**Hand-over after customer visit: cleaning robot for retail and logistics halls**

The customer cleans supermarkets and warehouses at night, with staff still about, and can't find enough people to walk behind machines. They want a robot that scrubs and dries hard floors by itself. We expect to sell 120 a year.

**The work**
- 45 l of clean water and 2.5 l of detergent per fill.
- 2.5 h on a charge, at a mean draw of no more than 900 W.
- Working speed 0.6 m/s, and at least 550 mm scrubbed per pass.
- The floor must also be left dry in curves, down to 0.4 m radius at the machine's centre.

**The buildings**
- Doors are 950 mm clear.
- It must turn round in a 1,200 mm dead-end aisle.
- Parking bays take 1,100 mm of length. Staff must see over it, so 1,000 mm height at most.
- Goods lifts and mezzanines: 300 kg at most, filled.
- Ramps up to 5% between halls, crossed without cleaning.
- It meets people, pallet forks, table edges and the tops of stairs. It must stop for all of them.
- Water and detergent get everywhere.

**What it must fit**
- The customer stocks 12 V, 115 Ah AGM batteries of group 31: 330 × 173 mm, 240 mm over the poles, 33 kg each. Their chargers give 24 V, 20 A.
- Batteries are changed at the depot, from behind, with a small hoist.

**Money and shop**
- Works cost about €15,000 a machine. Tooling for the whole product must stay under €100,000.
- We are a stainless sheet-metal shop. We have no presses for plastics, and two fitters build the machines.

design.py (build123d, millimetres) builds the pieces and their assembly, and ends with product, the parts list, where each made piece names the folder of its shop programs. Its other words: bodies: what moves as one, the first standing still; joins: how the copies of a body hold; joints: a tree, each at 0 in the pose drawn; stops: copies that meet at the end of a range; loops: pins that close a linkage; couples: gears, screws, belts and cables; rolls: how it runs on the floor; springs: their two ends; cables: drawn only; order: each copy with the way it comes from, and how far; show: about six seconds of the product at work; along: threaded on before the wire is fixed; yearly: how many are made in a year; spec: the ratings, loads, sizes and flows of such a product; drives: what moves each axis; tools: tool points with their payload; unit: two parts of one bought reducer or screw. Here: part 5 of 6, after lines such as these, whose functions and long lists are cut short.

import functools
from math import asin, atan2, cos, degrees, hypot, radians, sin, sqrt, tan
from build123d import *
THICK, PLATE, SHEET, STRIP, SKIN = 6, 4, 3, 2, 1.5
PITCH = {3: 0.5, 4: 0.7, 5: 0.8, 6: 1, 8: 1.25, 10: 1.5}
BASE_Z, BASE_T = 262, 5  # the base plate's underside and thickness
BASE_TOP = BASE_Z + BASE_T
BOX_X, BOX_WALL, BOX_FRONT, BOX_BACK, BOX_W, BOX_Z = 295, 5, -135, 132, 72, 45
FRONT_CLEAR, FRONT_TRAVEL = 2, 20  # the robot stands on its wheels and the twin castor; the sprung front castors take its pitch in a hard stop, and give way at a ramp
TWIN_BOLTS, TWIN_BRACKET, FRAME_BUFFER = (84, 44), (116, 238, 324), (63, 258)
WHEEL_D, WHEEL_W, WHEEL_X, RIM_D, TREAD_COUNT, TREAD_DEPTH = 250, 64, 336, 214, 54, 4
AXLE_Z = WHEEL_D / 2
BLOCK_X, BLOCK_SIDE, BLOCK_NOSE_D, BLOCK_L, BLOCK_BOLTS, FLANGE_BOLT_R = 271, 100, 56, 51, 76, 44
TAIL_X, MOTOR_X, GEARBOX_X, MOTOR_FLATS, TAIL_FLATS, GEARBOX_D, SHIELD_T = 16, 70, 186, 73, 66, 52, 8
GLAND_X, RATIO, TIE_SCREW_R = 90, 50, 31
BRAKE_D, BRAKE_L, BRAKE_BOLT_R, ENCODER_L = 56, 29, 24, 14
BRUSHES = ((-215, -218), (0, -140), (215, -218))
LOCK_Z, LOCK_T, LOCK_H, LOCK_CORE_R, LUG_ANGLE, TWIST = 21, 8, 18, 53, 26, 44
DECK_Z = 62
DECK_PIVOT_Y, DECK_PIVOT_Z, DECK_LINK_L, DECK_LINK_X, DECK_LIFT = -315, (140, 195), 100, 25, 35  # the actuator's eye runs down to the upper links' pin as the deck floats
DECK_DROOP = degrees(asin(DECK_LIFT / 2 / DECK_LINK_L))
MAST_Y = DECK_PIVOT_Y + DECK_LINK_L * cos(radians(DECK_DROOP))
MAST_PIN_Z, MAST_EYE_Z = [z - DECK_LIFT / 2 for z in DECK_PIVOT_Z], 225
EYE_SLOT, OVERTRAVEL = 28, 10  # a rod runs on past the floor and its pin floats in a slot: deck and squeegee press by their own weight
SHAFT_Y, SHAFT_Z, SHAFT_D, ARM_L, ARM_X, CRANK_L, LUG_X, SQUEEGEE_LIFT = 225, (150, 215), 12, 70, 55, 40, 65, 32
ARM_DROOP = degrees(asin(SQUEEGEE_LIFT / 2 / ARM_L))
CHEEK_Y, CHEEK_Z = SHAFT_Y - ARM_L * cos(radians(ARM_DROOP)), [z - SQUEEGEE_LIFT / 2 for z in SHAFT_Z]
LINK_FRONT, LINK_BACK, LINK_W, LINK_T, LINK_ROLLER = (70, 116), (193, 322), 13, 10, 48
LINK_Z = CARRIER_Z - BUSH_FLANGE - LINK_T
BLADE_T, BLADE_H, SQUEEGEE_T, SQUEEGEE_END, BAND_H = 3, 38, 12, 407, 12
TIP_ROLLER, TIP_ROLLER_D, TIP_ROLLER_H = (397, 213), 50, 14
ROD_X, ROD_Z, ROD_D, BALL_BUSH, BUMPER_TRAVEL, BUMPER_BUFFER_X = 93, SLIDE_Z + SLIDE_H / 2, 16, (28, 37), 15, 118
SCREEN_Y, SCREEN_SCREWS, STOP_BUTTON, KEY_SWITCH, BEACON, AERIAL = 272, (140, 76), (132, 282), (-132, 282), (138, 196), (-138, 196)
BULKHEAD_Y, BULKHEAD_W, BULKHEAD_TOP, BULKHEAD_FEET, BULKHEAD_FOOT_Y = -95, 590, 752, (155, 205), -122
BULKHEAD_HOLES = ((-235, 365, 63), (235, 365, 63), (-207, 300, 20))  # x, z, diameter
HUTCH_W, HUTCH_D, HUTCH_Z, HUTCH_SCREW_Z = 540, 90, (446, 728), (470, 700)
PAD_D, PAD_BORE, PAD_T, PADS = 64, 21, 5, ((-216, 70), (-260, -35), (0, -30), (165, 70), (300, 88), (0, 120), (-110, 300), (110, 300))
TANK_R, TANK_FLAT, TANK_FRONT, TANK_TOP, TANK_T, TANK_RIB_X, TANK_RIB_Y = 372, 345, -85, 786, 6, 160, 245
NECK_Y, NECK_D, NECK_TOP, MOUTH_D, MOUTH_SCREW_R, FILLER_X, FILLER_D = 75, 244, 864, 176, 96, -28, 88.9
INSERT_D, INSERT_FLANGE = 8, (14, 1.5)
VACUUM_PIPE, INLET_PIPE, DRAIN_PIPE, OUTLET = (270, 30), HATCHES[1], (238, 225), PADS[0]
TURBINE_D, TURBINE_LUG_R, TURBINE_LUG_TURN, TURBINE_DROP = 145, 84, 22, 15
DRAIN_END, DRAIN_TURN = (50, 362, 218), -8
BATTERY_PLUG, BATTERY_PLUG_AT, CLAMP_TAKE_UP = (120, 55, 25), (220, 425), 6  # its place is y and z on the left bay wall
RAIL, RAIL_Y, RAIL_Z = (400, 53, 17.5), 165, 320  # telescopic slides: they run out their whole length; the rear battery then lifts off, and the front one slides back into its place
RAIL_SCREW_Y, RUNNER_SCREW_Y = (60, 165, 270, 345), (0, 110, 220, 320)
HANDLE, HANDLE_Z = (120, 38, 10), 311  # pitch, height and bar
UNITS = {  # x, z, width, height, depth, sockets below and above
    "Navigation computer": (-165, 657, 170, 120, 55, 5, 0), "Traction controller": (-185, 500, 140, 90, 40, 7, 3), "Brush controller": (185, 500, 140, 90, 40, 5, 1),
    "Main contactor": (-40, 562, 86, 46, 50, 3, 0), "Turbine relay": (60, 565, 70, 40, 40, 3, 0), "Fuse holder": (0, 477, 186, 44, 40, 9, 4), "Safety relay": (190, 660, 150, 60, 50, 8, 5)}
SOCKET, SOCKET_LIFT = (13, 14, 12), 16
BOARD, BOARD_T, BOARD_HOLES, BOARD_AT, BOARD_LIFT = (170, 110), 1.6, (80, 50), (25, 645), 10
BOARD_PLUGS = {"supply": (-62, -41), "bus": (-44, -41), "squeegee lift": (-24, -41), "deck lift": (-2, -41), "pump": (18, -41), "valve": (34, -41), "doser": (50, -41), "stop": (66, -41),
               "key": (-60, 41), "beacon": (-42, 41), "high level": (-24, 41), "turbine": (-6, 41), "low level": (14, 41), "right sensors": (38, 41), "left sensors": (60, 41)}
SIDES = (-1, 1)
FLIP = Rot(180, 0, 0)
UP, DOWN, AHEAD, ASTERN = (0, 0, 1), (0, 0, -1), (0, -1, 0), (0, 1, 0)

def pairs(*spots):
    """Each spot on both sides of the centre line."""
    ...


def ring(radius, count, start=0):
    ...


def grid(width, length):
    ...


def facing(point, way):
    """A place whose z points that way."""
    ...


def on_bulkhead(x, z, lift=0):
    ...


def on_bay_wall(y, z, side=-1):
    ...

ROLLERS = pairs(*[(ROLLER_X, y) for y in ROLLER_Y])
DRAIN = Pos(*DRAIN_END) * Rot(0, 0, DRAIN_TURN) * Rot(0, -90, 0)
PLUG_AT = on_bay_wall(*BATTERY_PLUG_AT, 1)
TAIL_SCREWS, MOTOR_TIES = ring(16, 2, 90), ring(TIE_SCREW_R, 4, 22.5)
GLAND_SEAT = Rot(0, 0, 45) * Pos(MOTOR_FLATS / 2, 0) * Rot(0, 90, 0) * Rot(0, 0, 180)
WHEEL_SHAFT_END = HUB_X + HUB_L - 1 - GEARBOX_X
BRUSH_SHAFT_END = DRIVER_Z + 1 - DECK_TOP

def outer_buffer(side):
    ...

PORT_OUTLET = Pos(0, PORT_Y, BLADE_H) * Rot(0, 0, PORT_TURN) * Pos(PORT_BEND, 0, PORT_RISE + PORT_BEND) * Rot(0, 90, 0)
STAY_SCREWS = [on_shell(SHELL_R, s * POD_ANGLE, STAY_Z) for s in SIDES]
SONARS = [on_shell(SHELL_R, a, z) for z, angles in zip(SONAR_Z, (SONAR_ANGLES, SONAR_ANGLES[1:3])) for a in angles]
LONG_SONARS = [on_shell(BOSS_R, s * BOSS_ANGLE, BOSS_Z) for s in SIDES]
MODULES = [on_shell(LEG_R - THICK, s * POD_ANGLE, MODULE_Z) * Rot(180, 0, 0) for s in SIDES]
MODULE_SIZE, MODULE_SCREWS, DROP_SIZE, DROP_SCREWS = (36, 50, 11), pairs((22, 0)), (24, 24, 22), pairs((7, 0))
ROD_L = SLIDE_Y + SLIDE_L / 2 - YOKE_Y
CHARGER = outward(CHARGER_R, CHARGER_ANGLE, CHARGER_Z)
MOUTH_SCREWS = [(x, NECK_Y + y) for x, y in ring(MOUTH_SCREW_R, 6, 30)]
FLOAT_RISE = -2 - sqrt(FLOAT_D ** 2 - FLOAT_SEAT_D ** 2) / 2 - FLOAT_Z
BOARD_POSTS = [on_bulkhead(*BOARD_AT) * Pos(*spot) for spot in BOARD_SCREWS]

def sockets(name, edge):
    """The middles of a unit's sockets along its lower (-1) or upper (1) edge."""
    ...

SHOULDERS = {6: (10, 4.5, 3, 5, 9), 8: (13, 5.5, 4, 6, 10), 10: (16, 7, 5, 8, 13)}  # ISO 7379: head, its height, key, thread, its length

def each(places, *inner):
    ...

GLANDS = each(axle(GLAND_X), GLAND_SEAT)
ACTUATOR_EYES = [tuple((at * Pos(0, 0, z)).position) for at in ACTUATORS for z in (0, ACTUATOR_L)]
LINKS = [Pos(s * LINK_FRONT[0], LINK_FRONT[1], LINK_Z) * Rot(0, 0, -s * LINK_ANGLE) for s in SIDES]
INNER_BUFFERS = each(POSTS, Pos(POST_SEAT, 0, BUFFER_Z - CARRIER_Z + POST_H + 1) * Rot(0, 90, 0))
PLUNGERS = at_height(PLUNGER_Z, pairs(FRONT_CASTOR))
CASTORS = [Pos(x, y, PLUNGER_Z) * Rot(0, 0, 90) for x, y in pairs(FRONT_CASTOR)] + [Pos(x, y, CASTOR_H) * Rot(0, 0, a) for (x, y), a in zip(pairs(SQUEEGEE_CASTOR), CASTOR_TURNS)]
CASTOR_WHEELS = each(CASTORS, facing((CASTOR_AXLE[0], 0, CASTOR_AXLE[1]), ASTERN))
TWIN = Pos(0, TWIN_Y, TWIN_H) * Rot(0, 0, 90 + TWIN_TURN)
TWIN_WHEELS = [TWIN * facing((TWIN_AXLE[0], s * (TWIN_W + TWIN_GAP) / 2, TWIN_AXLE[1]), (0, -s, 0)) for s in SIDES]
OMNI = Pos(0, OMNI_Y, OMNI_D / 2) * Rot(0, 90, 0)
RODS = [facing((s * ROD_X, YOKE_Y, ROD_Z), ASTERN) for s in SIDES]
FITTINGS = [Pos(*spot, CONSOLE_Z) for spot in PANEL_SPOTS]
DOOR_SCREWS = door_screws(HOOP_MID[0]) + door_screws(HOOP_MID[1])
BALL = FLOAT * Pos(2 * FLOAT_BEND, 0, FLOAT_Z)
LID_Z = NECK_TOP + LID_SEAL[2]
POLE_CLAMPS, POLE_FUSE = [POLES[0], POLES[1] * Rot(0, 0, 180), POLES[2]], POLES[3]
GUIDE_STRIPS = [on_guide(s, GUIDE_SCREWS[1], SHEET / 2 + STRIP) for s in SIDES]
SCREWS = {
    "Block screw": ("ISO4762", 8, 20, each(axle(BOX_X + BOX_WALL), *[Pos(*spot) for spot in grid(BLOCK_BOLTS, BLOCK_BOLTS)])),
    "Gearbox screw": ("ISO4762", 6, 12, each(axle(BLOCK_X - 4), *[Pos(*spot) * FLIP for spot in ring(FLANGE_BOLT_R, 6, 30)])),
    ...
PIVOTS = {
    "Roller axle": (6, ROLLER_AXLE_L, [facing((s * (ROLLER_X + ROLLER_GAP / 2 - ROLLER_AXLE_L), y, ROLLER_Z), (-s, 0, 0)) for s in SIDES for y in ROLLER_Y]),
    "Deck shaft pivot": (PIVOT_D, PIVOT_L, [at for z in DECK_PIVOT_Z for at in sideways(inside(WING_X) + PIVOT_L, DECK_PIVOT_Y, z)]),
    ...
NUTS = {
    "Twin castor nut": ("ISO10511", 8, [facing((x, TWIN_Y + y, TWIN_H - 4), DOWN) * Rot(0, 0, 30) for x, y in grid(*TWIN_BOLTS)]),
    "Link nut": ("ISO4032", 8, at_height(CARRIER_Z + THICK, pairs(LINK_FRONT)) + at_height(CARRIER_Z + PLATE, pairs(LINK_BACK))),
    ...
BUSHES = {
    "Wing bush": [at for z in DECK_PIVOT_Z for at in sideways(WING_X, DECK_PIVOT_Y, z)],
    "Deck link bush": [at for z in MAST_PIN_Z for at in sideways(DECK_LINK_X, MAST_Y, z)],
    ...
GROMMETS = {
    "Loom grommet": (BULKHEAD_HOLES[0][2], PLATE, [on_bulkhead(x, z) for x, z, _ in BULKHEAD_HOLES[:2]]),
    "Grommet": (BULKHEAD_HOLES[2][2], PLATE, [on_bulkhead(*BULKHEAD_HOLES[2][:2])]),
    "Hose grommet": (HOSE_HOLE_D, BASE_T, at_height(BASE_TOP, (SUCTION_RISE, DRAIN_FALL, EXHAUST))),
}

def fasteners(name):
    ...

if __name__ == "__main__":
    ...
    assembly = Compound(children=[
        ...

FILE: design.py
        *fasteners("Fork screw"),  # Fork screw
        *fasteners("Rear sensor screw"),  # Rear sensor screw
        *fasteners("Slide screw"),  # Slide screw
        *fasteners("Switch screw"),  # Switch screw
        *fasteners("Yoke screw"),  # Yoke screw
        *fasteners("Rod screw"),  # Rod screw
        *fasteners("Leg screw"),  # Leg screw
        *fasteners("Module screw"),  # Module screw
        *fasteners("Drop sensor screw"),  # Drop sensor screw
        *fasteners("Rim screw"),  # Rim screw
        *fasteners("Stay screw"),  # Stay screw
        *fasteners("Hoop screw"),  # Hoop screw
        *fasteners("Panel screw"),  # Panel screw
        *fasteners("Hood screw"),  # Hood screw
        *fasteners("Screen screw"),  # Screen screw
        *fasteners("Socket screw"),  # Socket screw
        *fasteners("Shelf screw"),  # Shelf screw
        *fasteners("Shelf tie screw"),  # Shelf tie screw
        *fasteners("Bulkhead screw"),  # Bulkhead screw
        *fasteners("Turbine screw"),  # Turbine screw
        *fasteners("Pump screw"),  # Pump screw
        *fasteners("Wall screw"),  # Wall screw
        *fasteners("Mouth screw"),  # Mouth screw
        *fasteners("Rail screw"),  # Rail screw
        *fasteners("Runner screw"),  # Runner screw
        *fasteners("Handle screw"),  # Handle screw
        *fasteners("Plug screw"),  # Plug screw
        *fasteners("Tie post screw"),  # Tie post screw
        *fasteners("Battery clamp screw"),  # Battery clamp screw
        *fasteners("Unit screw"),  # Unit screw
        *fasteners("Board screw"),  # Board screw
        *fasteners("Cover screw"),  # Cover screw
        *fasteners("Roller axle"),  # Roller axle
        *fasteners("Deck shaft pivot"),  # Deck shaft pivot
        *fasteners("Mast pivot"),  # Mast pivot
        *fasteners("Lift shaft pivot"),  # Lift shaft pivot
        *fasteners("Carrier pivot"),  # Carrier pivot
        *fasteners("Actuator pin"),  # Actuator pin
        *fasteners("Link pivot"),  # Link pivot
        *fasteners("Tip roller pivot"),  # Tip roller pivot
        *fasteners("Rear wheel bolt"),  # Rear wheel bolt
        *fasteners("Twin castor nut"),  # Twin castor nut
        *fasteners("Link nut"),  # Link nut
        *fasteners("Actuator nut"),  # Actuator nut
        *fasteners("Rear wheel nut"),  # Rear wheel nut
        *fasteners("Latch nut"),  # Latch nut
        *fasteners("Wing bush"),  # Wing bush
        *fasteners("Deck link bush"),  # Deck link bush
        *fasteners("Lug bush"),  # Lug bush
        *fasteners("Arm bush"),  # Arm bush
        *fasteners("Fork bush"),  # Fork bush
        *fasteners("Loom grommet"),  # Loom grommet
        *fasteners("Grommet"),  # Grommet
        *fasteners("Hose grommet"),  # Hose grommet
    ])


# ---------------------------------------------------------------- the product

STEEL, ALUMINIUM, PLATE_ALLOY = "stainless steel 304", "aluminium 6061-T6", "aluminium 5052-H32"
BRIGHT, RED, RED_RUBBER, BLACK, GREY = "stainless steel", "#d0101a plastic", "#d0101a rubber", "black plastic", "grey plastic"
HANDS = {1: "right", 2: "left"}

MADE = [
    (STEEL, BRIGHT, "Base plate, Front member, Rear member, Tie plate, Spine, Nose beam, Nose tube, Slide pad, Wheel wall, Wheel box end, Cover bar, Right pan, Left pan, Pan skirt, Castor bracket, Castor cheek, Lashing tab, Shaft lug, Spine lug, Gantry, Gantry lug, "
                    "Right wing, Left wing, Plunger lug, Castor plunger, Inner roller bar, Outer roller bar, Right bay wall, Left bay wall, Canister strap, Guard post, Right guard, Nose plate, Lidar plate, Deck stop, Outer spacer, "
                    "Inner spacer, Wheel washer, Wheel cover, Wiper bracket, Wiper strip, Deck plate, Water guide, Guide strip, Mast cheek, Mast pin, Deck shaft, Deck link, Lift shaft, Lift arm, Lift crank, Carrier, Carrier cheek, Buffer post, "
                    "Trailing link, Right bracket, Left bracket, Castor post, Front band, Long band, Short band, Rod washer, Module plate, Side panel, Rear door, Tank shelf, Stand pipe, Drain pipe, "
                    "Mouth plate, Filler tube, Battery drawer, Battery clamp"),
    (STEEL, "#6e6e6e paint", "Left guard"),
    (ALUMINIUM, "aluminium", "Bearing block, Wheel rim, Guard disc, Stop roller, Shell stay, Slide block, Tie post"),
    (ALUMINIUM, "#b4b4b4 paint", "Yoke beam"),
    (ALUMINIUM, "#303030 aluminium", "Brush driver"),
    (ALUMINIUM, "#b9a9b1 aluminium", "Brush washer"),
    (PLATE_ALLOY, "aluminium", "Squeegee body, Bumper rim, Hoop, Electronics cover"),
    (PLATE_ALLOY, "#b4b4b4 paint", "Bumper yoke, Bulkhead"),
    ("acetal (POM)", "#3a3a3a plastic", "Lock ring, Brush back"),
    ("acetal (POM)", "#b4b4b4 plastic", "Battery roller, Tip roller"),
    ("acetal (POM)", RED, "Drain cap, Hub cap"),
    ("PA12", BLACK, "Tail cover, Suction port, Debris basket"),
    ("acrylic", RED, "Reflector"),
    ("ABS", RED, "Bumper shell, Hood"),
    ("ABS", "#3a3a3a plastic", "Tank lid"),
    ("HDPE", "#8a1014 plastic", "Tank"),
    ("PVC", GREY, "Membrane"),
    ("rubber NR", RED_RUBBER, "Front blade, Rear blade"),
    ("rubber NR", "black rubber", "Tyre, Wiper blade, Guide lip, Battery cushion"),
    ("rubber EPDM", "black rubber", "Tank pad, Shelf liner"),
    ("foam", "black rubber", "Lid seal, Tail gasket"),
    (STEEL, BRIGHT, "Bumper spring, Castor spring"),
    ("FR4", "green plastic", "Machine board"),
]

MOTOR, GEARBOX = "brushless motor 24 V 200 W 3000 rpm, 0.64 N m", "planetary gearbox 50 to 1, 52 mm, shaft 20"
BRUSH_DRIVE = "gear motor 24 V 150 W, 12:1, 250 rpm, sealed, shaft 14"
ACTUATOR = "linear actuator 24 V 750 N 10 mm/s, stroke 50, self-locking, with slotted eye, end switches and potentiometer"
BRAKE = "spring-applied brake with springs for 0.25 N m, 24 V, bore 8, 56 x 29"
ENCODER = "magnetic kit encoder 5 V, 1024 lines, bore 8"
CASTOR, TWIN_CASTOR, OMNI_WHEEL = "swivel castor 36 x 25, stem M8, 40 kg, stainless", "twin swivel castor 100, holes 84 x 44, 150 kg, stainless", "omni wheel 48 x 32, bore 6"
LIDAR, SCREEN = "safety laser scanner 24 V 5 W, 270 degrees", "touchscreen 7 inch, 24 V 6 W, IP65"
FLOAT_VALVE = "float shut-off with return bend, open cage and ball 50 of 30 g, socket for pipe 32"
DRAWER_SLIDE = "telescopic ball slide 53 x 400, full extension, locks shut and open, 120 kg a pair, stainless"
STOP, FLASHER = "emergency stop button 22 mm with yellow collar 60, two break contacts", "LED beacon 24 V 2 W, 22 mm"


def thread(d, start, end, male=False, pitch=None):
    return {"male": male, "d": d, "pitch": pitch or PITCH[d], "from": list(start), "to": list(end)}


def tapped(d, spots, top, bottom):
    return [thread(d, (x, y, top), (x, y, bottom)) for x, y in spots]


NECK_THREAD = thread(22, (0, 0, 0), (0, 0, -14), True, 1)

BOUGHT = {  # what is ordered, material, finish, grams, threads
    "Drive motor case": (MOTOR, "steel", "black paint", 1500, thread(12, *[tuple((Pos(0, 0, GLAND_X - MOTOR_X - SHIELD_T) * GLAND_SEAT * Pos(0, 0, z)).position) for z in (0, -7)], pitch=1.5)),
    "Drive motor rotor": (MOTOR, "steel", "steel", 900), "Drive motor gland": ("angled cable gland M12", "brass", "nickel", 30, thread(12, (0, 0, 0), (0, 0, -6), True, 1.5)),
    "Drive motor shield": (MOTOR, "aluminium", "aluminium", 90, *tapped(3, ring(BRAKE_BOLT_R, 3), 0, 7.5)),
    "Gearbox housing": (GEARBOX, "steel", BRIGHT, 1200, *tapped(5, MOTOR_TIES, -SHIELD_T, 0)), "Gearbox sun": (GEARBOX, "steel", "steel", 23),
    "Gearbox output": (GEARBOX, "steel", "steel", 520, *tapped(8, [(0, 0)], WHEEL_SHAFT_END, WHEEL_SHAFT_END - 19)),
    "Brake body": (BRAKE, "steel", "blackened steel", 330), "Brake disc": (BRAKE, "steel", "steel", 40),
    "Encoder reader": (ENCODER, "PBT", BLACK, 40, *tapped(3, TAIL_SCREWS, ENCODER_L, ENCODER_L - 7)), "Encoder ring": (ENCODER, "steel", "steel", 16),
    "Wheel key": ("parallel key DIN 6885 A 6x6x20", "steel", "steel", 5), "Brush key": ("parallel key DIN 6885 A 5x5x20", "stainless steel", BRIGHT, 4),
    "Shaft seal": ("shaft seal 25x35x7 NBR", "rubber NBR", "black rubber", 6), "Cable seal": ("push-in cable seal 6 x 9, IP67, EPDM", "rubber EPDM", "black rubber", 1),
    "Brush motor": (BRUSH_DRIVE, "steel", "black paint", 3300), "Brush motor shaft": (BRUSH_DRIVE, "stainless steel", BRIGHT, 200, *tapped(6, [(0, 0)], BRUSH_SHAFT_END, BRUSH_SHAFT_END + 16)),
    "Bristles": ("polypropylene bristle, 162 stapled tufts, trimmed to 30", "PP", "#c8c8c8 plastic", 170),
    "Centre washer": ("washer ISO 7093 6, 22 x 2, A2", "stainless steel", BRIGHT, 5), "Lock ring sleeve": ("compression limiter 8.4 x 10 x 18, A2", "stainless steel", BRIGHT, 4), "Latch spacer": ("spacer sleeve 4.3 x 8 x 14, A2", "stainless steel", BRIGHT, 4), "Tip washer": ("nylon washer 8.4 x 16 x 1.6", "PA6", "white plastic", 1),
    "Water nozzle": ("hose nipple 6 mm, M10", "brass", "chrome", 9, thread(10, (0, 0, 0), (0, 0, -7), True, 1)), "Water manifold": ("water manifold, inlet for hose 10, three outlets for hose 6", "PP", BLACK, 20),
    "Actuator housing": (ACTUATOR, "aluminium", "aluminium", 480), "Actuator motor": (ACTUATOR, "steel", "#303030 paint", 350), "Actuator rod": (ACTUATOR, "stainless steel", BRIGHT, 140),
    "Castor head": (CASTOR, "stainless steel", BRIGHT, 50, thread(8, (0, 0, 0), (0, 0, 14), True)), "Castor fork": (CASTOR, "stainless steel", BRIGHT, 60), "Castor wheel": (CASTOR, "PA6", BLACK, 28),
    "Twin castor head": (TWIN_CASTOR, "stainless steel", BRIGHT, 450), "Twin castor fork": (TWIN_CASTOR, "stainless steel", BRIGHT, 235), "Twin castor wheel": (TWIN_CASTOR, "PA6", BLACK, 190),
    "Omni wheel hub": (OMNI_WHEEL, "PA6", GREY, 30), "Omni wheel roller": (OMNI_WHEEL, "TPU", RED, 2),
    **dict.fromkeys(("Inner buffer", "Bumper buffer"), ("rubber buffer 18 x 26, stud M5", "rubber", "#606060 rubber", 12, thread(5, (0, 0, 0), (0, 0, -6), True))),
    "Bumper rod": ("hardened stainless shaft 16 h6 x 211, tapped M8 at both ends", "stainless steel 420", BRIGHT, 315, *tapped(8, [(0, 0)], 0, 16), *tapped(8, [(0, 0)], ROD_L, ROD_L - 16)),
    "Linear ball bush": ("self-aligning linear ball bush 16 x 28 x 37, stainless, sealed, 774 N, 1180 N static", "stainless steel 420", BRIGHT, 69),
    "Outer buffer": ("rubber buffer 24 x 24, stud M6", "rubber", "black rubber", 20, thread(6, (0, 0, 0), (0, 0, -12), True)),
    "Link bush": ("flanged composite bush 10 x 12 x 9, flange 18, bronze back", "bronze", "#d8d8c8 plastic", 4),
    "Plunger bush": ("flanged plain bush 14 x 16 x 5, flange 24, plastic", "POM", "#d8d8c8 plastic", 1),
    "Star knob": ("star knob 40, stud M8 x 15", "PA6", BLACK, 28, thread(8, (0, 0, 0), (0, 0, -15), True)),
    "Lidar": (LIDAR, "aluminium", "#303030 paint", 230), "Lidar window": (LIDAR, "PC", BLACK, 40),
    "Bumper switch": ("inductive proximity switch 24 V, flat", "PBT", BLACK, 15), "Ultrasonic sensor": ("ultrasonic sensor 16 mm", "PBT", BLACK, 15), "Long range ultrasonic sensor": ("ultrasonic sensor 16 mm, long range", "PBT", BLACK, 40),
    "Sensor module": ("ultrasonic sensor interface 24 V 1 W, CAN and two safe outputs, potted", "PBT", BLACK, 35), "Drop sensor": ("infrared distance sensor 24 V", "ABS", RED, 18),
    "Rear sensor": ("time-of-flight area sensor 24 V 3 W, 120 x 90 degrees, 1.5 m, two safe outputs, IP67", "aluminium", "#303030 paint", 110),
    "Charge socket": ("charging connector 50 A with pilot contacts and cable guard", "PC", BLACK, 60), "Touchscreen": (SCREEN, "ABS", BLACK, 380, *tapped(4, grid(*SCREEN_SCREWS), 0, 9)), "Screen glass": (SCREEN, "glass", "#101820 plastic", 26),
    "Emergency stop body": (STOP, "PA6", "yellow plastic", 35, NECK_THREAD), "Emergency stop head": (STOP, "PA6", RED, 20),
    "Key switch": ("key switch 22 mm, 24 V 10 A", "zinc", "chrome", 70, NECK_THREAD), "Beacon base": (FLASHER, "PC", BLACK, 40, NECK_THREAD), "Beacon lens": (FLASHER, "PC", "orange plastic", 25),
    "Brake release button": ("push button 22 mm, momentary, 24 V 3 A, IP67", "PA6", BLACK, 15, NECK_THREAD),
    "Door screw": ("knurled thumb screw M5 x 12, A2", "stainless steel", BRIGHT, 13, thread(5, (0, 0, 0), (0, 0, -12), True)),
    "Mouth insert": ("flanged knurled insert M5, barrel 8 x 6, flange 14, A2", "stainless steel", BRIGHT, 3, thread(5, (0, 0, 0), (0, 0, -TANK_T - INSERT_FLANGE[1]))),
    "Aerial": ("WiFi and LTE puck aerial", "ASA", BLACK, 50, NECK_THREAD), "Panel nut": ("panel nut M22 x 1", "PA6", BLACK, 2, thread(22, (0, 0, 0), (0, 0, 5), pitch=1)),
    "Frame buffer": ("polyurethane buffer 20 x 8, stud M4", "rubber", "#d8c860 rubber", 5, thread(4, (0, 0, 0), (0, 0, -6), True)),
    "Pipe seal": ("push-in pipe seal 32 x 40, EPDM", "rubber EPDM", "black rubber", 9), "Probe seal": ("push-in pipe seal 12 x 20, EPDM", "rubber EPDM", "black rubber", 4),
    "Hose cuff": ("hose cuff for spigot 32", "rubber EPDM", "#202020 rubber", 22), "Hatch bung": ("rubber bung 100 with grip, EPDM", "rubber EPDM", "black rubber", 100),
    "Filler foot": ("tube plug for 88.9 x 2, EPDM", "rubber EPDM", "black rubber", 105), "Membrane clip": ("spring band clip 90 x 12, pre-opened, stainless", "stainless steel", BRIGHT, 45),
    "Tank outlet": ("tank outlet M20 with strainer cage and hose tail 10", "PP", BLACK, 18, thread(20, (0, 0, 0), (0, 0, -14), True, 1.5)), "Outlet nut": ("lock nut M20 x 1.5", "PP", BLACK, 3, thread(20, (0, 0, 0), (0, 0, 8), pitch=1.5)),
    "Level probe": ("capacitive level switch 24 V, stem 12", "PP", BLACK, 14),
    "Float cage": (FLOAT_VALVE, "PP", GREY, 40), "Float ball": (FLOAT_VALVE, "PP", "white plastic", 30),
    "Suction turbine": ("two-stage tangential bypass suction turbine 24 V 350 W, horn 38", "steel", "zinc steel", 2100), "Silencer": ("foam-lined silencer 60 x 110, for hose 38", "PP", BLACK, 90),
    "Turbine mount": ("rubber mount 15 x 15, M4", "rubber", "black rubber", 7, thread(4, (0, 0, TURBINE_DROP), (0, 0, TURBINE_DROP + 6), True), thread(4, (0, 0, 0), (0, 0, 6))),
    "Water pump": ("diaphragm pump 24 V 20 W, 2 l/min", "PP", BLACK, 600), "Water filter": ("strainer with bowl, shut-off cock and dry-run switch, hose 10", "PP", GREY, 90), "Water valve": ("solenoid valve 24 V 6 W, hose 10", "PA6", BLACK, 120),
    "Dosing pump": ("peristaltic pump 24 V 4 W", "PP", GREY, 110), "Detergent canister": ("canister 2.5 l with suction cap", "HDPE", "white plastic", 150),
    "Drain cuff": ("hose cuff 32", "TPE", RED, 35), "Drain nozzle": ("pinch nozzle with plug, for hose 32", "rubber EPDM", "#202020 rubber", 80), "Drain clamp": ("open pipe clip 34, stud M5", "PA6", BLACK, 8, thread(5, (BASE_Z - DRAIN_END[2], 0, 0), (BASE_TOP - DRAIN_END[2], 0, 0), True)),
    "Battery": ("AGM lead battery 12 V 115 Ah, group 31", "PP", "#303030 plastic", 33000), "Pole fuse": ("battery pole clamp with cover and a fuse of 125 A", "PA6", RED, 110),
    "Pole clamp": ("battery pole clamp with insulating cover, for 25 mm2", "PA6", BLACK, 60),
    "Drawer rail": (DRAWER_SLIDE, "stainless steel", BRIGHT, 450, *tapped(5, [(y - RAIL_Y, 0) for y in RAIL_SCREW_Y], 0, 3)), "Drawer runner": (DRAWER_SLIDE, "stainless steel", BRIGHT, 700),
    "Drawer handle": ("bow handle 120 x 38, bar 10, tapped M5, stainless", "stainless steel", BRIGHT, 100, *tapped(5, pairs((HANDLE[0] / 2, 0)), 0, 12)),
    "Battery plug": ("two-pole battery connector 175 A, both halves, for 25 mm2", "PC", RED, 260),
    "Navigation computer": ("navigation computer 24 V 30 W, fanless", "aluminium", "#303030 paint", 1200), "Traction controller": ("two-axis brushless controller 24 V 2 x 25 A with brake outputs, CAN", "aluminium", "aluminium", 550),
    "Brush controller": ("three-channel motor controller 24 V 3 x 15 A, CAN", "aluminium", "aluminium", 520), "Main contactor": ("contactor 24 V 150 A with mirror contact", "PA6", BLACK, 400), "Turbine relay": ("relay 24 V 40 A", "PA6", BLACK, 60),
    "Fuse holder": ("fuse box 200 A with two plus bars and a minus bar, fuses of 60, 50, 30, 20, 10 and 3 A", "PA6", BLACK, 420),
    "Safety relay": ("configurable two-channel safety relay 24 V, 20 inputs, four safe outputs, contacts 6 A", "PA6", "yellow plastic", 320),
    "Board post": ("hexagon standoff M3 x 10, male and female", "brass", "brass", 2, thread(3, (0, 0, 0), (0, 0, -6), True), thread(3, (0, 0, BOARD_LIFT), (0, 0, BOARD_LIFT - 7))),
}

pieces = {name: {"folder": name.lower().replace(" ", "_"), "material": material, "finish": finish} for material, finish, names in MADE for name in names.split(", ")}
pieces.update({name: {"bought": sold, "material": material, "finish": finish, "grams": grams, **({"threads": threads} if threads else {})} for name, (sold, material, finish, grams, *threads) in BOUGHT.items()})
pieces.update({name: {"bought": f"{standard} M{d}x{length}", "material": "stainless steel A2", "finish": BRIGHT} for name, (standard, d, length, _) in SCREWS.items()})
pieces.update({name: {"bought": f"{standard} M{d}", "material": "stainless steel A2", "finish": BRIGHT} for name, (standard, d, _) in NUTS.items()})
pieces.update({name: {"bought": f"shoulder screw {d} x {length:g}, M{SHOULDERS[d][3]}, A2, with locking patch", "material": "stainless steel", "finish": BRIGHT, "grams": round(0.006 * d * d * (length + 18)),
                      "threads": [thread(SHOULDERS[d][3], (0, 0, -length), (0, 0, -length - SHOULDERS[d][4]), True)]} for name, (d, length, _) in PIVOTS.items()})
pieces.update({name: {"bought": "flanged bush 8x10x5.5", "material": "POM", "finish": "#d8d8c8 plastic", "grams": 1} for name in BUSHES})
pieces.update({name: {"bought": f"rubber grommet for a {hole} mm hole, {t} mm panel", "material": "rubber EPDM", "finish": "black rubber", "grams": round(hole / 8)} for name, (hole, t, _) in GROMMETS.items()})
pieces.update({"Bearing outer ring": {"bought": "BEARING 6004"}, "Bearing inner ring": {"bought": "BEARING 6004"}, "Slide washer": {"bought": "ISO7089 M6", "material": "stainless steel A2", "finish": BRIGHT},
               "Spring seat": {"bought": "ISO7089 M16", "material": "stainless steel A2", "finish": BRIGHT}, "Dowel": {"bought": "ISO2338 6x20", "material": "stainless steel A2", "finish": BRIGHT},
               "Plunger washer": {"bought": "ISO7089 M14", "material": "stainless steel A2", "finish": BRIGHT}, "Plunger pin": {"bought": "ISO2338 4x22", "material": "stainless steel A2", "finish": BRIGHT}})
pieces["Membrane"]["flexible"] = True


def of(names, *numbers):
    """These copies of each piece named; the first, if no number is given."""
    return [f"{name}-{k}" for name in names.split("; ") for k in numbers or (1,)]


def span(count, group=1):
    """The numbers of the copies in the first, second or a later group of that many."""
    return range(count * (group - 1) + 1, count * group + 1)


def places_of(name):
    return BUSHES[name] if name in BUSHES else {**SCREWS, **PIVOTS, **NUTS, **GROMMETS}[name][-1]


def every(names):
    return [copy for name in names.split("; ") for copy in of(name, *span(len(places_of(name))))]


def point(at, *offset):
    return [round(c, 3) for c in (at * Pos(*offset or (0, 0, 0))).position]


def way_of(at):
    return [round(c, 5) for c in at.z_axis.direction]


bodies = {"frame": []}
for k, hand in HANDS.items():
    bodies[f"{hand} wheel"] = of("Gearbox output; Wheel key; Wheel rim; Tyre; Wheel washer; Hub cap; Wheel screw, thread lock", k) + of("Bearing inner ring; Inner spacer", k, k + 2) + of("Hub cap screw", *span(3, k))
    bodies[f"{hand} rotor"] = of("Drive motor rotor; Gearbox sun; Brake disc; Encoder ring", k)
    bodies[f"{hand} link"] = of("Trailing link; Stop roller; Stop roller screw", k) + of("Link bush", k, k + 2)
    bodies[f"{hand} tip roller"], bodies[f"{hand} twin wheel"] = of("Tip roller", k), of("Twin castor wheel", k)
    bodies[f"{hand} plunger"] = of("Castor plunger; Plunger pin; Plunger washer; Castor head", k)
BRUSH_NAMES, CASTOR_NAMES = ("right brush", "middle brush", "left brush"), ("right front", "left front", "right squeegee", "left squeegee")
for k, name in enumerate(BRUSH_NAMES, 1):
    bodies[name] = of("Brush motor shaft; Brush key; Brush driver; Lock ring; Brush washer; Centre washer; Brush back; Bristles; Brush screw, thread lock", k) + of("Lock ring screw; Lock ring sleeve", *span(3, k))
for k, name in enumerate(CASTOR_NAMES, 1):
    bodies[f"{name} fork"], bodies[f"{name} wheel"] = of("Castor fork", k), of("Castor wheel", k)
for k, level in enumerate(("lower", "upper"), 1):
    bodies[f"{level} deck link"] = of("Deck shaft", k) + of("Deck link; Deck link bush; Deck shaft pivot", *span(2, k))
    bodies[f"{level} lift arm"] = of("Lift shaft", k) + of("Lift arm; Arm bush; Lift shaft pivot", *span(2, k))
for k, name in enumerate(("deck", "squeegee"), 1):
    bodies[f"{name} actuator"], bodies[f"{name} rod"] = of("Actuator housing; Actuator motor", k), of("Actuator rod", k)
bodies["upper lift arm"] += of("Lift crank", 1, 2) + of("Fork bush", 7, 8) + of("Actuator pin; Actuator nut", 4)
bodies.update({
    "deck": of("Deck plate; Water guide; Guide lip; Water manifold") + of("Guide strip; Mast cheek; Mast pin", 1, 2) + of("Brush motor; Water nozzle", 1, 2, 3) + of("Fork bush", 3, 4) + of("Actuator pin; Actuator nut", 2)
    + every("Brush motor screw; Guide screw; Manifold screw; Mast pivot"),
    "carrier": of("Carrier") + of("Carrier cheek; Buffer post; Inner buffer; Outer buffer; Link pivot; Link nut", 1, 2) + every("Carrier pivot"),
    "squeegee": of("Right bracket; Left bracket; Squeegee body; Front blade; Rear blade; Front band; Long band; Short band; Latch spacer; Suction port; Hose cuff") + of("Castor post; Dowel; Star knob; Tip washer", 1, 2) + of("Link pivot; Link nut; Castor head", 3, 4)
    + every("Castor post screw; Front band screw; Rear band screw; Latch screw; Latch nut; Port screw; Fork screw; Rear wheel bolt; Rear wheel nut; Tip roller pivot"),
    "rear wheel": of("Omni wheel hub") + of("Omni wheel roller", *span(6)),
    "twin fork": of("Twin castor fork"),
    "bumper": of("Bumper yoke; Yoke beam; Bumper rim; Bumper shell") + of("Bumper rod; Rod washer; Shell stay; Long range ultrasonic sensor; Sensor module; Module plate; Drop sensor", 1, 2) + of("Ultrasonic sensor", *span(len(SONARS)))
    + every("Yoke screw; Rod screw; Leg screw; Module screw; Drop sensor screw; Rim screw; Stay screw"),
    "lid": of("Tank lid; Lid seal"),
    "float": of("Float ball"),
})


def joined(how, firsts, seconds):
    """Each of the first copies to its mate; a single mate serves them all."""
    return [[a, seconds[k * len(seconds) // len(firsts)], how] for k, a in enumerate(firsts)]


joins = [
    *joined("weld", of("Front member; Rear member; Spine; Right pan; Left pan; Right bay wall; Left bay wall") + of("Castor cheek", 1, 2) + of("Wheel box end", *span(4))
            + of("Wheel wall; Cover bar; Pan skirt; Shaft lug; Inner roller bar; Outer roller bar", 1, 2), of("Base plate")),
    *joined("weld", of("Castor cheek", 1, 2), of("Castor bracket")), *joined("weld", of("Lashing tab"), of("Wheel box end")),
    *joined("weld", of("Wheel wall; Nose beam", 1, 2) + of("Spine"), of("Front member")), *joined("weld", of("Wheel wall", 1, 2) + of("Spine; Tie plate"), of("Rear member")),
    *joined("weld", of("Wheel box end", 1, 3, 2, 4), of("Wheel wall", 1, 2)), *joined("weld", of("Pan skirt", 1, 2), of("Right pan; Left pan")),
    *joined("weld", of("Nose beam", 1, 2) + of("Right wing; Left wing"), of("Nose tube")), *joined("weld", of("Nose beam; Gantry lug", 1, 2), of("Gantry")),
    *joined("weld", of("Slide pad", 1, 2), of("Nose beam", 1, 2)), *joined("weld", of("Filler tube"), of("Mouth plate")), *joined("weld", of("Plunger lug", 1, 2), of("Right wing; Left wing")),
    *joined("weld", of("Spine lug", 1, 2), of("Spine")), *joined("weld", of("Canister strap"), of("Right bay wall")), *joined("weld", of("Lidar plate"), of("Nose plate")),
    *joined("weld", of("Water guide") + of("Mast cheek", 1, 2), of("Deck plate")), *joined("weld", of("Mast pin", 1, 2, 1, 2), of("Mast cheek", 1, 2)),
    *joined("weld", of("Deck link", *span(4)), of("Deck shaft", 1, 2)), *joined("weld", of("Lift arm", *span(4)), of("Lift shaft", 1, 2)), *joined("weld", of("Lift crank", 1, 2), of("Lift shaft", 2)),
    *joined("weld", of("Carrier cheek; Buffer post", 1, 2), of("Carrier")), *joined("weld", of("Stand pipe", 1, 2) + of("Drain pipe"), of("Tank shelf")), *joined("weld", of("Yoke beam"), of("Bumper yoke")),
    *joined("press", of("Wing bush", 1, 3, 2, 4), of("Right wing; Left wing")), *joined("press", of("Lug bush", 1, 3, 2, 4), of("Shaft lug", 1, 2)),
    *joined("press", of("Plunger bush", *span(4)), of("Right wing; Left wing") + of("Plunger lug", 1, 2)), *joined("press", of("Plunger pin", 1, 2), of("Castor plunger", 1, 2)),
    *joined("press", every("Deck link bush"), of("Deck link", *span(4))), *joined("press", every("Arm bush"), of("Lift arm", *span(4))),
    *joined("press", of("Fork bush", *span(8)), of("Gantry lug; Mast cheek; Spine lug; Lift crank", 1, 2)), *joined("press", of("Link bush", 1, 3, 2, 4), of("Trailing link", 1, 2)),
    *joined("press", of("Bearing outer ring", 1, 3, 2, 4), of("Bearing block", 1, 2)), *joined("press", of("Shaft seal", 1, 2), of("Bearing block", 1, 2)),
    *[join for k in HANDS for join in joined("press", of("Gearbox sun; Brake disc; Encoder ring", k), of("Drive motor rotor", k))],  # the disc slides on a splined hub
    *joined("press", of("Dowel", 1, 2), of("Squeegee body")), *joined("press", of("Beacon lens"), of("Beacon base")),  # the lens has a bayonet
    *joined("press", of("Pipe seal", 1, 2, 3) + of("Probe seal") + of("Hatch bung", 1, 2) + of("Mouth insert", *span(6)), of("Tank")),  # the inserts are knurled
    *joined("press", of("Bristles", 1, 2, 3), of("Brush back", 1, 2, 3)), *joined("press", of("Cable seal", 1, 2), of("Tail cover", 1, 2)), *joined("press", of("Silencer"), of("Hose grommet", 3)),
    *joined("press", of("Level probe; Filler foot; Drain cuff; Float cage"), of("Probe seal; Filler tube; Drain nozzle; Stand pipe")), *joined("press", of("Hose cuff", 1, 2, 3), ["Suction port-1", "Stand pipe-2", "Drain pipe-1"]), *joined("press", of("Pipe seal", 4), of("Suction turbine")),
    *joined("clamp", of("Drain clamp; Membrane clip"), of("Drain nozzle; Membrane")), *joined("clamp", of("Pole clamp", 1, 3, 2) + of("Pole fuse"), of("Battery", 1, 2)),
    *joined("glue", of("Linear ball bush", *span(4)), of("Slide block", 1, 2)),  # retaining compound
    *joined("glue", of("Tyre", 1, 2), of("Wheel rim", 1, 2)), *joined("glue", of("Ultrasonic sensor", *span(len(SONARS))) + of("Long range ultrasonic sensor", 1, 2), of("Bumper shell")),
    *joined("glue", of("Tank pad", *span(len(PADS))) + of("Shelf liner"), of("Tank shelf")), *joined("glue", of("Lid seal"), of("Tank lid")), *joined("glue", of("Battery cushion", 1, 2), of("Battery drawer")),
    *joined("rests", of("Detergent canister; Debris basket"), of("Base plate") + of("Stand pipe", 2)),
]


def hinge(name, on, at, axis=(1, 0, 0), moves=None, **words):
    return {"name": name, "type": "hinge", "on": on, "moves": moves or name, "at": list(at), "axis": list(axis), **words}


def slide(name, on, moves, at, axis, travel, start=0, **words):
    return {"name": name, "type": "slide", "on": on, "moves": moves, "at": list(at), "axis": list(axis), "range": [start, travel], **words}


def loop(first, second, at, axis=(1, 0, 0)):
    return {"between": [first, second], "at": list(at), "axis": list(axis)}


SQUEEGEE_STROKE, SQUEEGEE_SINK, SWING_IN, SWING_OUT = 18, 4, 23.1, 25.3
DECK_SAG, ARM_SAG = degrees(asin((DECK_LIFT / 2 + OVERTRAVEL) / DECK_LINK_L)) - DECK_DROOP + 0.2, 6.5
# The battery rollers and the omni wheel's rollers turn on their pins, and the drawer runs out on its slides once the door is off and the plug is pulled; they have no joints here
joints = [
    *[hinge(f"{hand} {part}", "frame", (s * WHEEL_X, 0, AXLE_Z)) for s, hand in zip(SIDES, HANDS.values()) for part in ("wheel", "rotor")],
    *[hinge(f"{level} deck link", "frame", (0, DECK_PIVOT_Y, z), range=[-DECK_SAG, 2 * DECK_DROOP]) for level, z in zip(("lower", "upper"), DECK_PIVOT_Z)],
    hinge("deck", "lower deck link", (0, MAST_Y, MAST_PIN_Z[0]), range=[-2 * DECK_DROOP, DECK_SAG]),
    hinge("deck actuator", "frame", ACTUATOR_EYES[0], range=[-1, 1]),
    slide("deck lift", "deck actuator", "deck rod", ACTUATOR_EYES[1], UP, DECK_LIFT, -OVERTRAVEL),
    *[hinge(name, "deck", (x, y, DECK_Z), UP) for name, (x, y) in zip(BRUSH_NAMES, BRUSHES)],
    *[hinge(f"{level} lift arm", "frame", (0, SHAFT_Y, z), range=[-2 * ARM_DROOP, ARM_SAG]) for level, z in zip(("lower", "upper"), SHAFT_Z)],
    hinge("carrier", "upper lift arm", (0, CHEEK_Y, CHEEK_Z[1]), range=[-ARM_SAG, 2 * ARM_DROOP]),
    hinge("squeegee actuator", "frame", ACTUATOR_EYES[2], range=[-1, 1]),
    slide("squeegee lift", "squeegee actuator", "squeegee rod", ACTUATOR_EYES[3], AHEAD, SQUEEGEE_STROKE, -SQUEEGEE_SINK),
    hinge("swing", "carrier", point(LINKS[0]), UP, "right link", range=[-SWING_IN, SWING_OUT]),
    hinge("left link", "carrier", point(LINKS[1]), UP, range=[-SWING_OUT - 1, SWING_IN + 1]),
    hinge("squeegee", "right link", (-LINK_BACK[0], LINK_BACK[1], LINK_Z), UP, range=[-15, 15]),
    *[slide(f"{hand} plunger", "frame", f"{hand} plunger", point(at), UP, FRONT_TRAVEL) for hand, at in zip(HANDS.values(), PLUNGERS)],
    *[hinge(f"{name} fork", on, point(at), UP) for name, on, at in zip(CASTOR_NAMES, ("right plunger", "left plunger", "squeegee", "squeegee"), CASTORS)],
    *[hinge(f"{name} wheel", f"{name} fork", point(at), way_of(at)) for name, at in zip(CASTOR_NAMES, CASTOR_WHEELS)],
    hinge("twin fork", "frame", point(TWIN), UP),
    *[hinge(f"{hand} twin wheel", "twin fork", point(at), way_of(TWIN_WHEELS[0])) for hand, at in zip(HANDS.values(), TWIN_WHEELS)],
    hinge("rear wheel", "squeegee", point(OMNI)),
    *[hinge(f"{hand} tip roller", "squeegee", (x, y, BLADE_H), UP) for hand, (x, y) in zip(HANDS.values(), pairs(TIP_ROLLER))],
    slide("bumper", "frame", "bumper", point(RODS[0]), ASTERN, BUMPER_TRAVEL),
    slide("lid", "frame", "lid", (0, NECK_Y, LID_Z), UP, 60, loose=True),
    slide("float", "frame", "float", point(BALL), UP, round(FLOAT_RISE, 2), loose=True),
]


def put(copies, way=UP, travel=300, **words):
    return {"put": copies, "from": list(way), "travel": travel, **words}


def led(copies, *path):
    return {"put": copies, "path": [list(move) for move in path]}


def driven(name, *numbers, travel=None):
    """Fasteners and bushes, each along its own axis; those that go in the same way share a step."""
    steps, length = {}, {**SCREWS, **PIVOTS}.get(name, (0, 0))[-2]
    for k in numbers or span(len(places_of(name))):
        steps.setdefault(tuple(way_of(places_of(name)[k - 1] * FLIP if name in BUSHES else places_of(name)[k - 1])), []).append(f"{name}-{k}")
    return [put(copies, way, travel or length + 18) for way, copies in steps.items()]


def threaded_in(name, k, travel, *then):
    """A fastener that comes to its axis from the side."""
    return led(of(name, k), [travel * c for c in way_of(places_of(name)[k - 1])], *then)


def one_by_one(copies, way=UP, travel=300):
    return [put([copy], way, travel) for copy in copies]


def sidelong(names, travel, *numbers, way=1):
    """The copies on the right from the right, those on the left from the left."""
    return [put([copy], (way * (-1) ** int(copy.split("-")[1]), 0, 0), travel) for copy in of(names, *numbers or (1, 2))]


def along(names, places, travel, first=1):
    return [put(of(names, k), way_of(at), travel) for k, at in enumerate(places, first)]


def group(name, *steps):
    return {"group": name, "steps": list(steps)}


def drive_steps(k):
    out, back, hand = ((-1) ** k, 0, 0), (-(-1) ** k, 0, 0), HANDS[k]
    return [
        group(f"{hand} block", put(of("Bearing block", k)), put(of("Shaft seal", k), out, 20), put(of("Bearing outer ring; Bearing inner ring", k + 2), back, 60), put(of("Outer spacer", k), back, 60),
              put(of("Inner spacer", k), back, 60), put(of("Bearing outer ring; Bearing inner ring", k), back, 60)),
        group(f"{hand} drive", put(of("Gearbox housing; Gearbox sun; Gearbox output", k)), put([f"@{hand} block"], out, 110), *driven("Gearbox screw", *span(6, k), travel=120),
              put(of("Drive motor case; Drive motor shield; Drive motor rotor", k), back, 70), *driven("Motor screw", *span(4, k), travel=170),
              put(of("Drive motor gland", k), way_of(GLANDS[k - 1]), 20),
              put(of("Tail gasket", k), back, 60), put(of("Brake body; Brake disc", k), back, 60), put(of("Encoder reader; Encoder ring", k), back, 30), *driven("Brake screw", *span(3, k)), put(of("Tail cover", k), back, 70), *driven("Tail screw", *span(2, k)),
              put(of("Cable seal", k), UP, 20)),
        led([f"@{hand} drive"], (back[0] * (BLOCK_X + BLOCK_L - BOX_X + 1), 0, 0), (0, 0, -300)), *driven("Block screw", *span(4, k)),
        put(of("Inner spacer", k + 2), out, 80), put(of("Wheel key", k), DOWN, 150),
        group(f"{hand} wheel", put(of("Wheel rim", k)), put(of("Tyre", k), out, 80)), put([f"@{hand} wheel"], out, 130),
        put(of("Wheel washer", k), out, 80), *driven("Wheel screw, thread lock", k), put(of("Hub cap", k), out, 60), *driven("Hub cap screw", *span(3, k)),
        put(of("Wheel cover", k), out, 60),
        group(f"{hand} wiper", put(of("Wiper bracket", k)), put(of("Wiper blade", k), ASTERN, 40), put(of("Wiper strip", k), ASTERN, 40), *driven("Wiper blade screw", *span(2, k))),
        led([f"@{hand} wiper"], (0, -10, 0), (0, 0, -150)), *driven("Wiper screw", *span(2, k)),
    ]


def brush_steps(k):
    return [
        put(of("Brush motor; Brush motor shaft", k), UP, 260), *driven("Brush motor screw", *span(4, k)), led(of("Brush key", k), (12, 0, 0), (0, 0, -80)),
        group(f"hub {k}", put(of("Brush driver", k)), put(of("Lock ring", k), DOWN, 40), put(of("Lock ring sleeve", *span(3, k)), DOWN, 40), *driven("Lock ring screw", *span(3, k))), put([f"@hub {k}"], DOWN, 80),
        put(of("Brush washer", k), DOWN, 60), put(of("Centre washer", k), DOWN, 60), *driven("Brush screw, thread lock", k),
    ]


def lever_steps(name, shaft, arms, bush, k):
    return group(name, put(of(shaft, k)), *[step for arm, numbers in arms for step in sidelong(arm, 80, *numbers)], *driven(bush, *span(2, k), travel=8))


def pin_steps(k):
    return [*driven("Actuator pin", k), *driven("Actuator nut", k, travel=14)]


order = [
    # The chassis is welded in its jig
    put(of("Base plate")),
    *one_by_one(of("Front member; Rear member; Spine") + of("Wheel wall", 1, 2) + of("Wheel box end", *span(4)) + of("Cover bar", 1, 2) + of("Pan skirt", 1, 2) + of("Right pan; Left pan") + of("Castor cheek", 1, 2) + of("Castor bracket") + of("Shaft lug; Spine lug; Nose beam", 1, 2)
                + of("Nose tube; Right wing; Left wing"), DOWN),
    put(of("Tie plate"), DOWN), *sidelong("Plunger lug", 60), put(of("Lashing tab"), AHEAD, 60), put(of("Slide pad", 1, 2)), group("gantry", put(of("Gantry")), put(of("Gantry lug", 1, 2), DOWN)), put(["@gantry"]),
    *one_by_one(of("Inner roller bar; Outer roller bar", 1, 2) + of("Right bay wall; Left bay wall; Canister strap")),
    *driven("Wing bush", travel=8), *driven("Lug bush", travel=8), *driven("Fork bush", 1, 2, 5, 6, travel=8), *driven("Hose grommet", travel=10),
    put(of("Battery roller", *span(len(ROLLERS))), DOWN, 30), *driven("Roller axle", travel=64),
    # Traction
    *drive_steps(1), *drive_steps(2), *driven("Wheel cover screw"), put(of("Reflector"), (-1, 0, 0), 30), *driven("Reflector screw"),
    put(of("Drain cap", 1, 2), DOWN, 200), *driven("Drain cap screw"),
    put(of("Twin castor head; Twin castor fork") + of("Twin castor wheel", 1, 2), DOWN), *driven("Twin castor bolt"), *[threaded_in("Twin castor nut", k, 12.1, (2 * x, 0.6 * x, 0), (0, 0, -200)) for k, (x, _) in enumerate(grid(*TWIN_BOLTS), 1)],
    put(of("Frame buffer"), DOWN, 20), put(of("Rear sensor", 1, 2), DOWN, 100), *driven("Rear sensor screw", travel=50),
    put(of("Drain clamp"), DOWN, 30), group("drain", put(of("Drain nozzle")), put(of("Drain cuff"), way_of(DRAIN * FLIP), 60)), put(["@drain"], way_of(DRAIN * Rot(-90, 0, 0)), 200),
    put(of("Guard post", *span(4)), DOWN), *driven("Guard post screw"), put(of("Right guard; Left guard"), ASTERN), put(of("Guard disc", *span(4)), DOWN), *driven("Guard screw"),
    # Squeegee lift
    lever_steps("lower lift arm", "Lift shaft", [("Lift arm", (1, 2))], "Arm bush", 1), lever_steps("upper lift arm", "Lift shaft", [("Lift crank", (1, 2)), ("Lift arm", (3, 4))], "Arm bush", 2),
    group("squeegee lift", put(["@upper lift arm"]), *driven("Fork bush", 7, 8, travel=8), put(of("Actuator housing; Actuator motor; Actuator rod", 2), DOWN), *pin_steps(4)),
    led(["@squeegee lift"], (0, 0, -20), (0, -9, 0), (0, 0, -13), (0, -3, 0), (0, 0, -300)), *driven("Lift shaft pivot", 3, 4), *pin_steps(3),
    put(["@lower lift arm"], DOWN), *driven("Lift shaft pivot", 1, 2),
    group("carrier", put(of("Carrier")), put(of("Carrier cheek", 1, 2)), put(of("Buffer post", 1, 2), DOWN, 60), *along("Inner buffer", INNER_BUFFERS, 12), *along("Outer buffer", [outer_buffer(s) for s in SIDES], 16)),
    put(["@carrier"], DOWN), *driven("Carrier pivot"),
    # Brush deck
    group("deck", put(of("Deck plate")), put(of("Water guide"), ASTERN, 80), put(of("Mast cheek", 1, 2)), put(of("Mast pin", 1, 2), (1, 0, 0), 80), *driven("Fork bush", 3, 4, travel=8), put(of("Guide lip"), ASTERN, 80), *along("Guide strip", GUIDE_STRIPS, 40), *driven("Guide screw"),
          *[step for k in (1, 2) for step in (lever_steps(f"deck link {k}", "Deck shaft", [("Deck link", span(2, k))], "Deck link bush", k), put([f"@deck link {k}"], AHEAD, 150))], *driven("Mast pivot"),
          put(of("Water nozzle", 1, 2, 3), UP, 40), put(of("Water manifold")), *driven("Manifold screw"), *brush_steps(1), *brush_steps(2), *brush_steps(3)),
    put(["@deck"], DOWN), *driven("Deck shaft pivot"),
    # The deck's actuator
    led(of("Actuator housing; Actuator motor; Actuator rod"), (0, -55, 0), (0, 0, 300)), *pin_steps(1),
    *[threaded_in(name, 2, travel, (0, 0, 80), (0, -300, 0)) for name, travel in (("Actuator pin", 50), ("Actuator nut", 30))],
    # Nose
    group("nose", put(of("Nose plate")), put(of("Lidar plate")), put(of("Lidar; Lidar window")), *driven("Lidar screw")), put(["@nose"], AHEAD, 150), *driven("Nose screw"), put(of("Deck stop"), DOWN, 120), *driven("Deck stop screw"),
    put(of("Plunger bush", 1, 2), DOWN, 20), put(of("Plunger bush", 3, 4), UP, 20), put(of("Castor spring", 1, 2), AHEAD, 60), put(of("Plunger washer", 1, 2), AHEAD, 60),
    *[step for k, hand in HANDS.items() for step in (group(f"{hand} plunger", put(of("Castor plunger", k)), put(of("Castor head; Castor fork; Castor wheel", k), DOWN, 30)), put([f"@{hand} plunger"], DOWN, 120))],
    put(of("Plunger pin", 1, 2), AHEAD, 40),
    # Water, batteries and electrics
    led(of("Hoop"), (0, 40, 0), (0, 0, 300)), *driven("Hoop screw"), put(of("Water pump")), *driven("Pump screw"), put(of("Water filter; Water valve; Dosing pump"), (-1, 0, 0), 30), *driven("Wall screw"),
    put(of("Battery plug"), (1, 0, 0), 30), *driven("Plug screw"),
    group("bulkhead", put(of("Bulkhead")), put(every("Grommet; Loom grommet"), AHEAD, 20), put([f"{name}-1" for name in UNITS], AHEAD, 100), *driven("Unit screw"), put(of("Board post", *span(len(BOARD_POSTS))), AHEAD, 80), put(of("Machine board"), AHEAD, 80), *driven("Board screw")),
    put(["@bulkhead"], UP, 500), *driven("Bulkhead screw"),
    group("batteries", put(of("Battery drawer")), *[put(of("Drawer rail; Drawer runner", k), ((-1) ** k, 0, 0), 40) for k in HANDS], *driven("Runner screw", travel=30), put(of("Drawer handle"), ASTERN, 40), *driven("Handle screw"),
          put(of("Battery cushion", 1, 2)), put(of("Tie post", 1, 2)), *driven("Tie post screw"), *one_by_one(of("Battery", 1, 2)), put(of("Battery clamp")), *driven("Battery clamp screw"), put(of("Pole clamp", 1, 2, 3) + of("Pole fuse"), UP, 30)),
    group("shelf", put(of("Tank shelf")), put(of("Stand pipe", 1, 2) + of("Drain pipe")), put(of("Tank pad", *span(len(PADS)))), put(of("Shelf liner"), DOWN, 40), put(of("Turbine mount", 1, 2, 3), DOWN, 80),
          group("turbine", put(of("Suction turbine")), put(of("Pipe seal", 4), UP, 20)), put(["@turbine"], DOWN), *driven("Turbine screw"), put(of("Hose cuff", 2, 3), DOWN, 40), put(of("Charge socket"), way_of(CHARGER), 40), *driven("Socket screw")),
    led(["@shelf"], (0, 3, 0), (0, 0, 420)), *driven("Shelf screw"), *driven("Shelf tie screw"), put(of("Electronics cover"), AHEAD, 150), *driven("Cover screw"),
    group("tank", put(of("Tank")), put(of("Pipe seal", 1, 2, 3), DOWN, 30), put(of("Probe seal"), UP, 30), put(of("Level probe"), UP, 120),
          *[led(of("Mouth insert", k), (0, 0, -10), (-x / 2, (NECK_Y - y) / 2, 0), (0, 0, 100)) for k, (x, y) in enumerate(MOUTH_SCREWS, 1)]), put(["@tank"]),

    put(of("Debris basket"), UP, 120), put(of("Float cage; Float ball"), UP, 180),
    put(of("Membrane"), UP, 400), led(of("Tank outlet"), (0, 0, 80), (FILLER_X - OUTLET[0], NECK_Y - OUTLET[1], 0), (0, 0, 400)), put(of("Outlet nut"), DOWN, 40), put(of("Membrane clip"), UP, 100),
    group("filler", put(of("Mouth plate")), put(of("Filler tube"), DOWN, 40), put(of("Filler foot"), DOWN, 30)), put(["@filler"], UP, 400), *driven("Mouth screw"),
    # Batteries, covers, and the canister by the door
    put(["@batteries"], ASTERN, 520), *driven("Rail screw"), led(of("Silencer"), (0, 0, 30), (200, 0, 0)),
    *sidelong("Side panel", 100), put(of("Hoop", 2), UP, 400), *driven("Panel screw"), led(of("Detergent canister"), (0, 0, 32), (0, 300, 0)),
    put(of("Rear door"), way_of(CHARGER), 150), *along("Door screw", DOOR_SCREWS, 30),
    group("hood", put(of("Hood")), put(of("Touchscreen; Screen glass"), UP, 60), *driven("Screen screw"), put(of("Emergency stop body; Emergency stop head"), UP, 80), put(of("Beacon base; Beacon lens"), UP, 80),
          put(of("Key switch; Aerial; Brake release button"), UP, 80), put(of("Panel nut", *span(len(FITTINGS))), DOWN, 60)),
    put(["@hood"]), *driven("Hood screw"), put(of("Hatch bung", 1, 2), UP, 40),
    # Bumper
    group("yoke", put(of("Bumper yoke")), put(of("Yoke beam"), ASTERN, 100), put(of("Bumper rim"), AHEAD, 100), *driven("Leg screw"), *along("Sensor module", MODULES, 40), *along("Module plate", MODULES, 40), *driven("Module screw"),
          put(of("Drop sensor", 1, 2), DOWN, 60), *driven("Drop sensor screw"),
          put(of("Bumper rod", 1, 2), ASTERN, 40), *driven("Yoke screw"), put(of("Bumper spring", 1, 2), ASTERN, 220), put(of("Spring seat", 1, 2), ASTERN, 220),
          *[step for k in HANDS for step in (group(f"slide {k}", put(of("Slide block", k)), put(of("Linear ball bush", 2 * k - 1), AHEAD, 50), put(of("Linear ball bush", 2 * k), ASTERN, 50), put(of("Bumper buffer", k), AHEAD, 20)),
                                             put([f"@slide {k}"], ASTERN, 200))],
          put(of("Rod washer", 1, 2), ASTERN, 20), *driven("Rod screw"), put(of("Bumper switch", 1, 2), UP, 20), *driven("Switch screw")),
    put(["@yoke"], AHEAD, 400), put(of("Slide washer", *span(4)), UP, 20), *driven("Slide screw"), *along("Shell stay", STAY_SCREWS, 40),
    group("shell", put(of("Bumper shell")), *along("Ultrasonic sensor", each(SONARS, FLIP), 40), *along("Long range ultrasonic sensor", each(LONG_SONARS, FLIP), 40)),
    put(["@shell"], AHEAD, 450), *driven("Rim screw"), *driven("Stay screw"),
    # Squeegee, brushes and lid
    *[step for k, hand in HANDS.items() for step in (
        group(f"{hand} link", put(of("Trailing link", k)), put(of("Link bush", k, k + 2), UP, 30), put(of("Stop roller", k), DOWN, 30), *driven("Stop roller screw", k),
              put(of(f"{hand.capitalize()} bracket"), UP, 120), *driven("Link pivot", k + 2), *driven("Link nut", k + 2),
              put(of("Castor post", k), DOWN, 120), *driven("Castor post screw", k), put(of("Castor head; Castor fork; Castor wheel", k + 2), DOWN, 80)),
        put([f"@{hand} link"], DOWN, 200), *driven("Link pivot", k), threaded_in("Link nut", k, 12, ((-1) ** k * 130, 0, 0), (0, 0, -200)))],
    group("squeegee", put(of("Squeegee body")), put(of("Dowel", 1, 2), UP, 30), put(of("Front blade"), AHEAD, 250), put(of("Front band"), AHEAD, 250), *driven("Front band screw"), put(of("Rear blade"), ASTERN, 280),
          put(of("Long band"), ASTERN, 280), put(of("Short band"), ASTERN, 150), put(of("Latch spacer"), UP, 30), *driven("Latch screw"), *driven("Latch nut"), *driven("Rear band screw"),
          put(of("Suction port"), UP, 80), *driven("Port screw"), *driven("Fork screw"), put(of("Hose cuff"), way_of(PORT_OUTLET), 40), put(of("Omni wheel hub") + of("Omni wheel roller", *span(6)), ASTERN, 80), *driven("Rear wheel bolt"), *driven("Rear wheel nut"),
          put(of("Tip washer", 1, 2), UP, 30), put(of("Tip roller", 1, 2), UP, 30), *driven("Tip roller pivot")),
    put(["@squeegee"], DOWN, 150), put(of("Star knob", 1, 2), UP, 20),
    *[step for k, (x, y) in enumerate(BRUSHES, 1) for step in (group(f"brush {k}", put(of("Brush back", k)), put(of("Bristles", k), DOWN, 60)),
                                                              put([f"@brush {k}"], DOWN, 60, turn={"at": [x, y, 0], "axis": list(UP), "angle": -TWIST}))],
    group("lid", put(of("Tank lid")), put(of("Lid seal"), DOWN, 40)), put(["@lid"], UP, 60),
]


def run(d, finish, *stations):
    """A cable or hose. A name changes the body that carries the points after it; a place is an end, and leaves along its z."""
    body, through = "frame", []
    for station in stations:
        if isinstance(station, str):
            body = station
        elif isinstance(station, Location):
            through.append([body, point(station), way_of(station * FLIP if through else station)])
        else:
            through.append([body, [round(c, 2) for c in station]])
    return {"d": d, "finish": finish, "through": through}


def socket(name, edge, k):
    x, y, z = sockets(name, edge)[k]
    return on_bulkhead(*UNITS[name][:2]) * facing((x, y + edge * SOCKET[1] / 2, z), (0, edge, 0))


def plug(name):
    return on_bulkhead(*BOARD_AT, BOARD_LIFT + BOARD_T) * Pos(*BOARD_PLUGS[name])


LANE_Y = BULKHEAD_Y - PLATE - HUTCH_D + 16  # the leads run in front of the units


def from_lane(end, low=None, lane=LANE_Y):
    """The last points of a lead that rises in front of the units to a lower socket or to the board."""
    x, y, z = point(end)
    bend = [(x, lane, z - 60), (x, y - 32, z - 8)] if way_of(end)[1] else [(x, lane, z - 70), (x, y - 21, z - 28)]
    return [*([(x, lane, low)] if low else []), *bend, end]


def round_the_side(side, k):
    """The k-th lead from the hood passes beside the bulkhead's roof and hangs in a drip loop under the cover."""
    x = side * (BULKHEAD_W / 2 + 11 + 7 * k)
    return [(side * 235, -104 + 7 * k, 792), (x - side * 3, -106, 752 + 3 * k), (x, -109, 690), (x, -112, 600), (x, -125, 480), (x - side * (24 + 4 * k), -158, 432 - 8 * k)]


def link_below(first, second):
    """A short lead between two lower sockets."""
    (x0, y, z), x1 = point(first), point(second)[0]
    return first, ((x0 + x1) / 2, y, z - abs(x1 - x0) / 2), second


def on_clamp(k):
    """The end of a pole clamp that its lead leaves."""
    return POLE_CLAMPS[k] * facing((0, 25, 10), ASTERN)


def over_the_top(k, low):
    """The last points of a lead that rises in front of the safety relay and drops into an upper socket."""
    end = socket(SAFETY, 1, k)
    x, y, z = point(end)
    return [(x + 7, LANE_Y + 8, low), (x + 4, LANE_Y + 10, z - 40), (x, y - 42, z + 2), (x, y - 22, z + 21), end]


def on_plug(end, k):
    """The battery plug's front (-1) or rear (1) end, and its lower (-1) or upper (1) lead."""
    return PLUG_AT * facing((end * BATTERY_PLUG[0] / 2, k * 13, BATTERY_PLUG[2] / 2), (end, 0, 0))


def bulkhead_hole(k, dx=0, dz=0):
    x, z, _ = BULKHEAD_HOLES[k]
    return [(x + dx, BULKHEAD_Y + 8, z + dz), (x + dx, BULKHEAD_Y - 14, z + dz)]


def on_wall(spot, at, way):
    return on_bay_wall(*spot) * facing(at, way)


def on_module(module, x, edge=1):
    """A sensor module's upper (1) or lower (-1) edge."""
    return module * facing((x, -edge * MODULE_SIZE[1] / 2, 5), (0, -edge, 0))


def sensor_lead(start, module, *between):
    return run(3, LEAD, "bumper", start, *between, module)
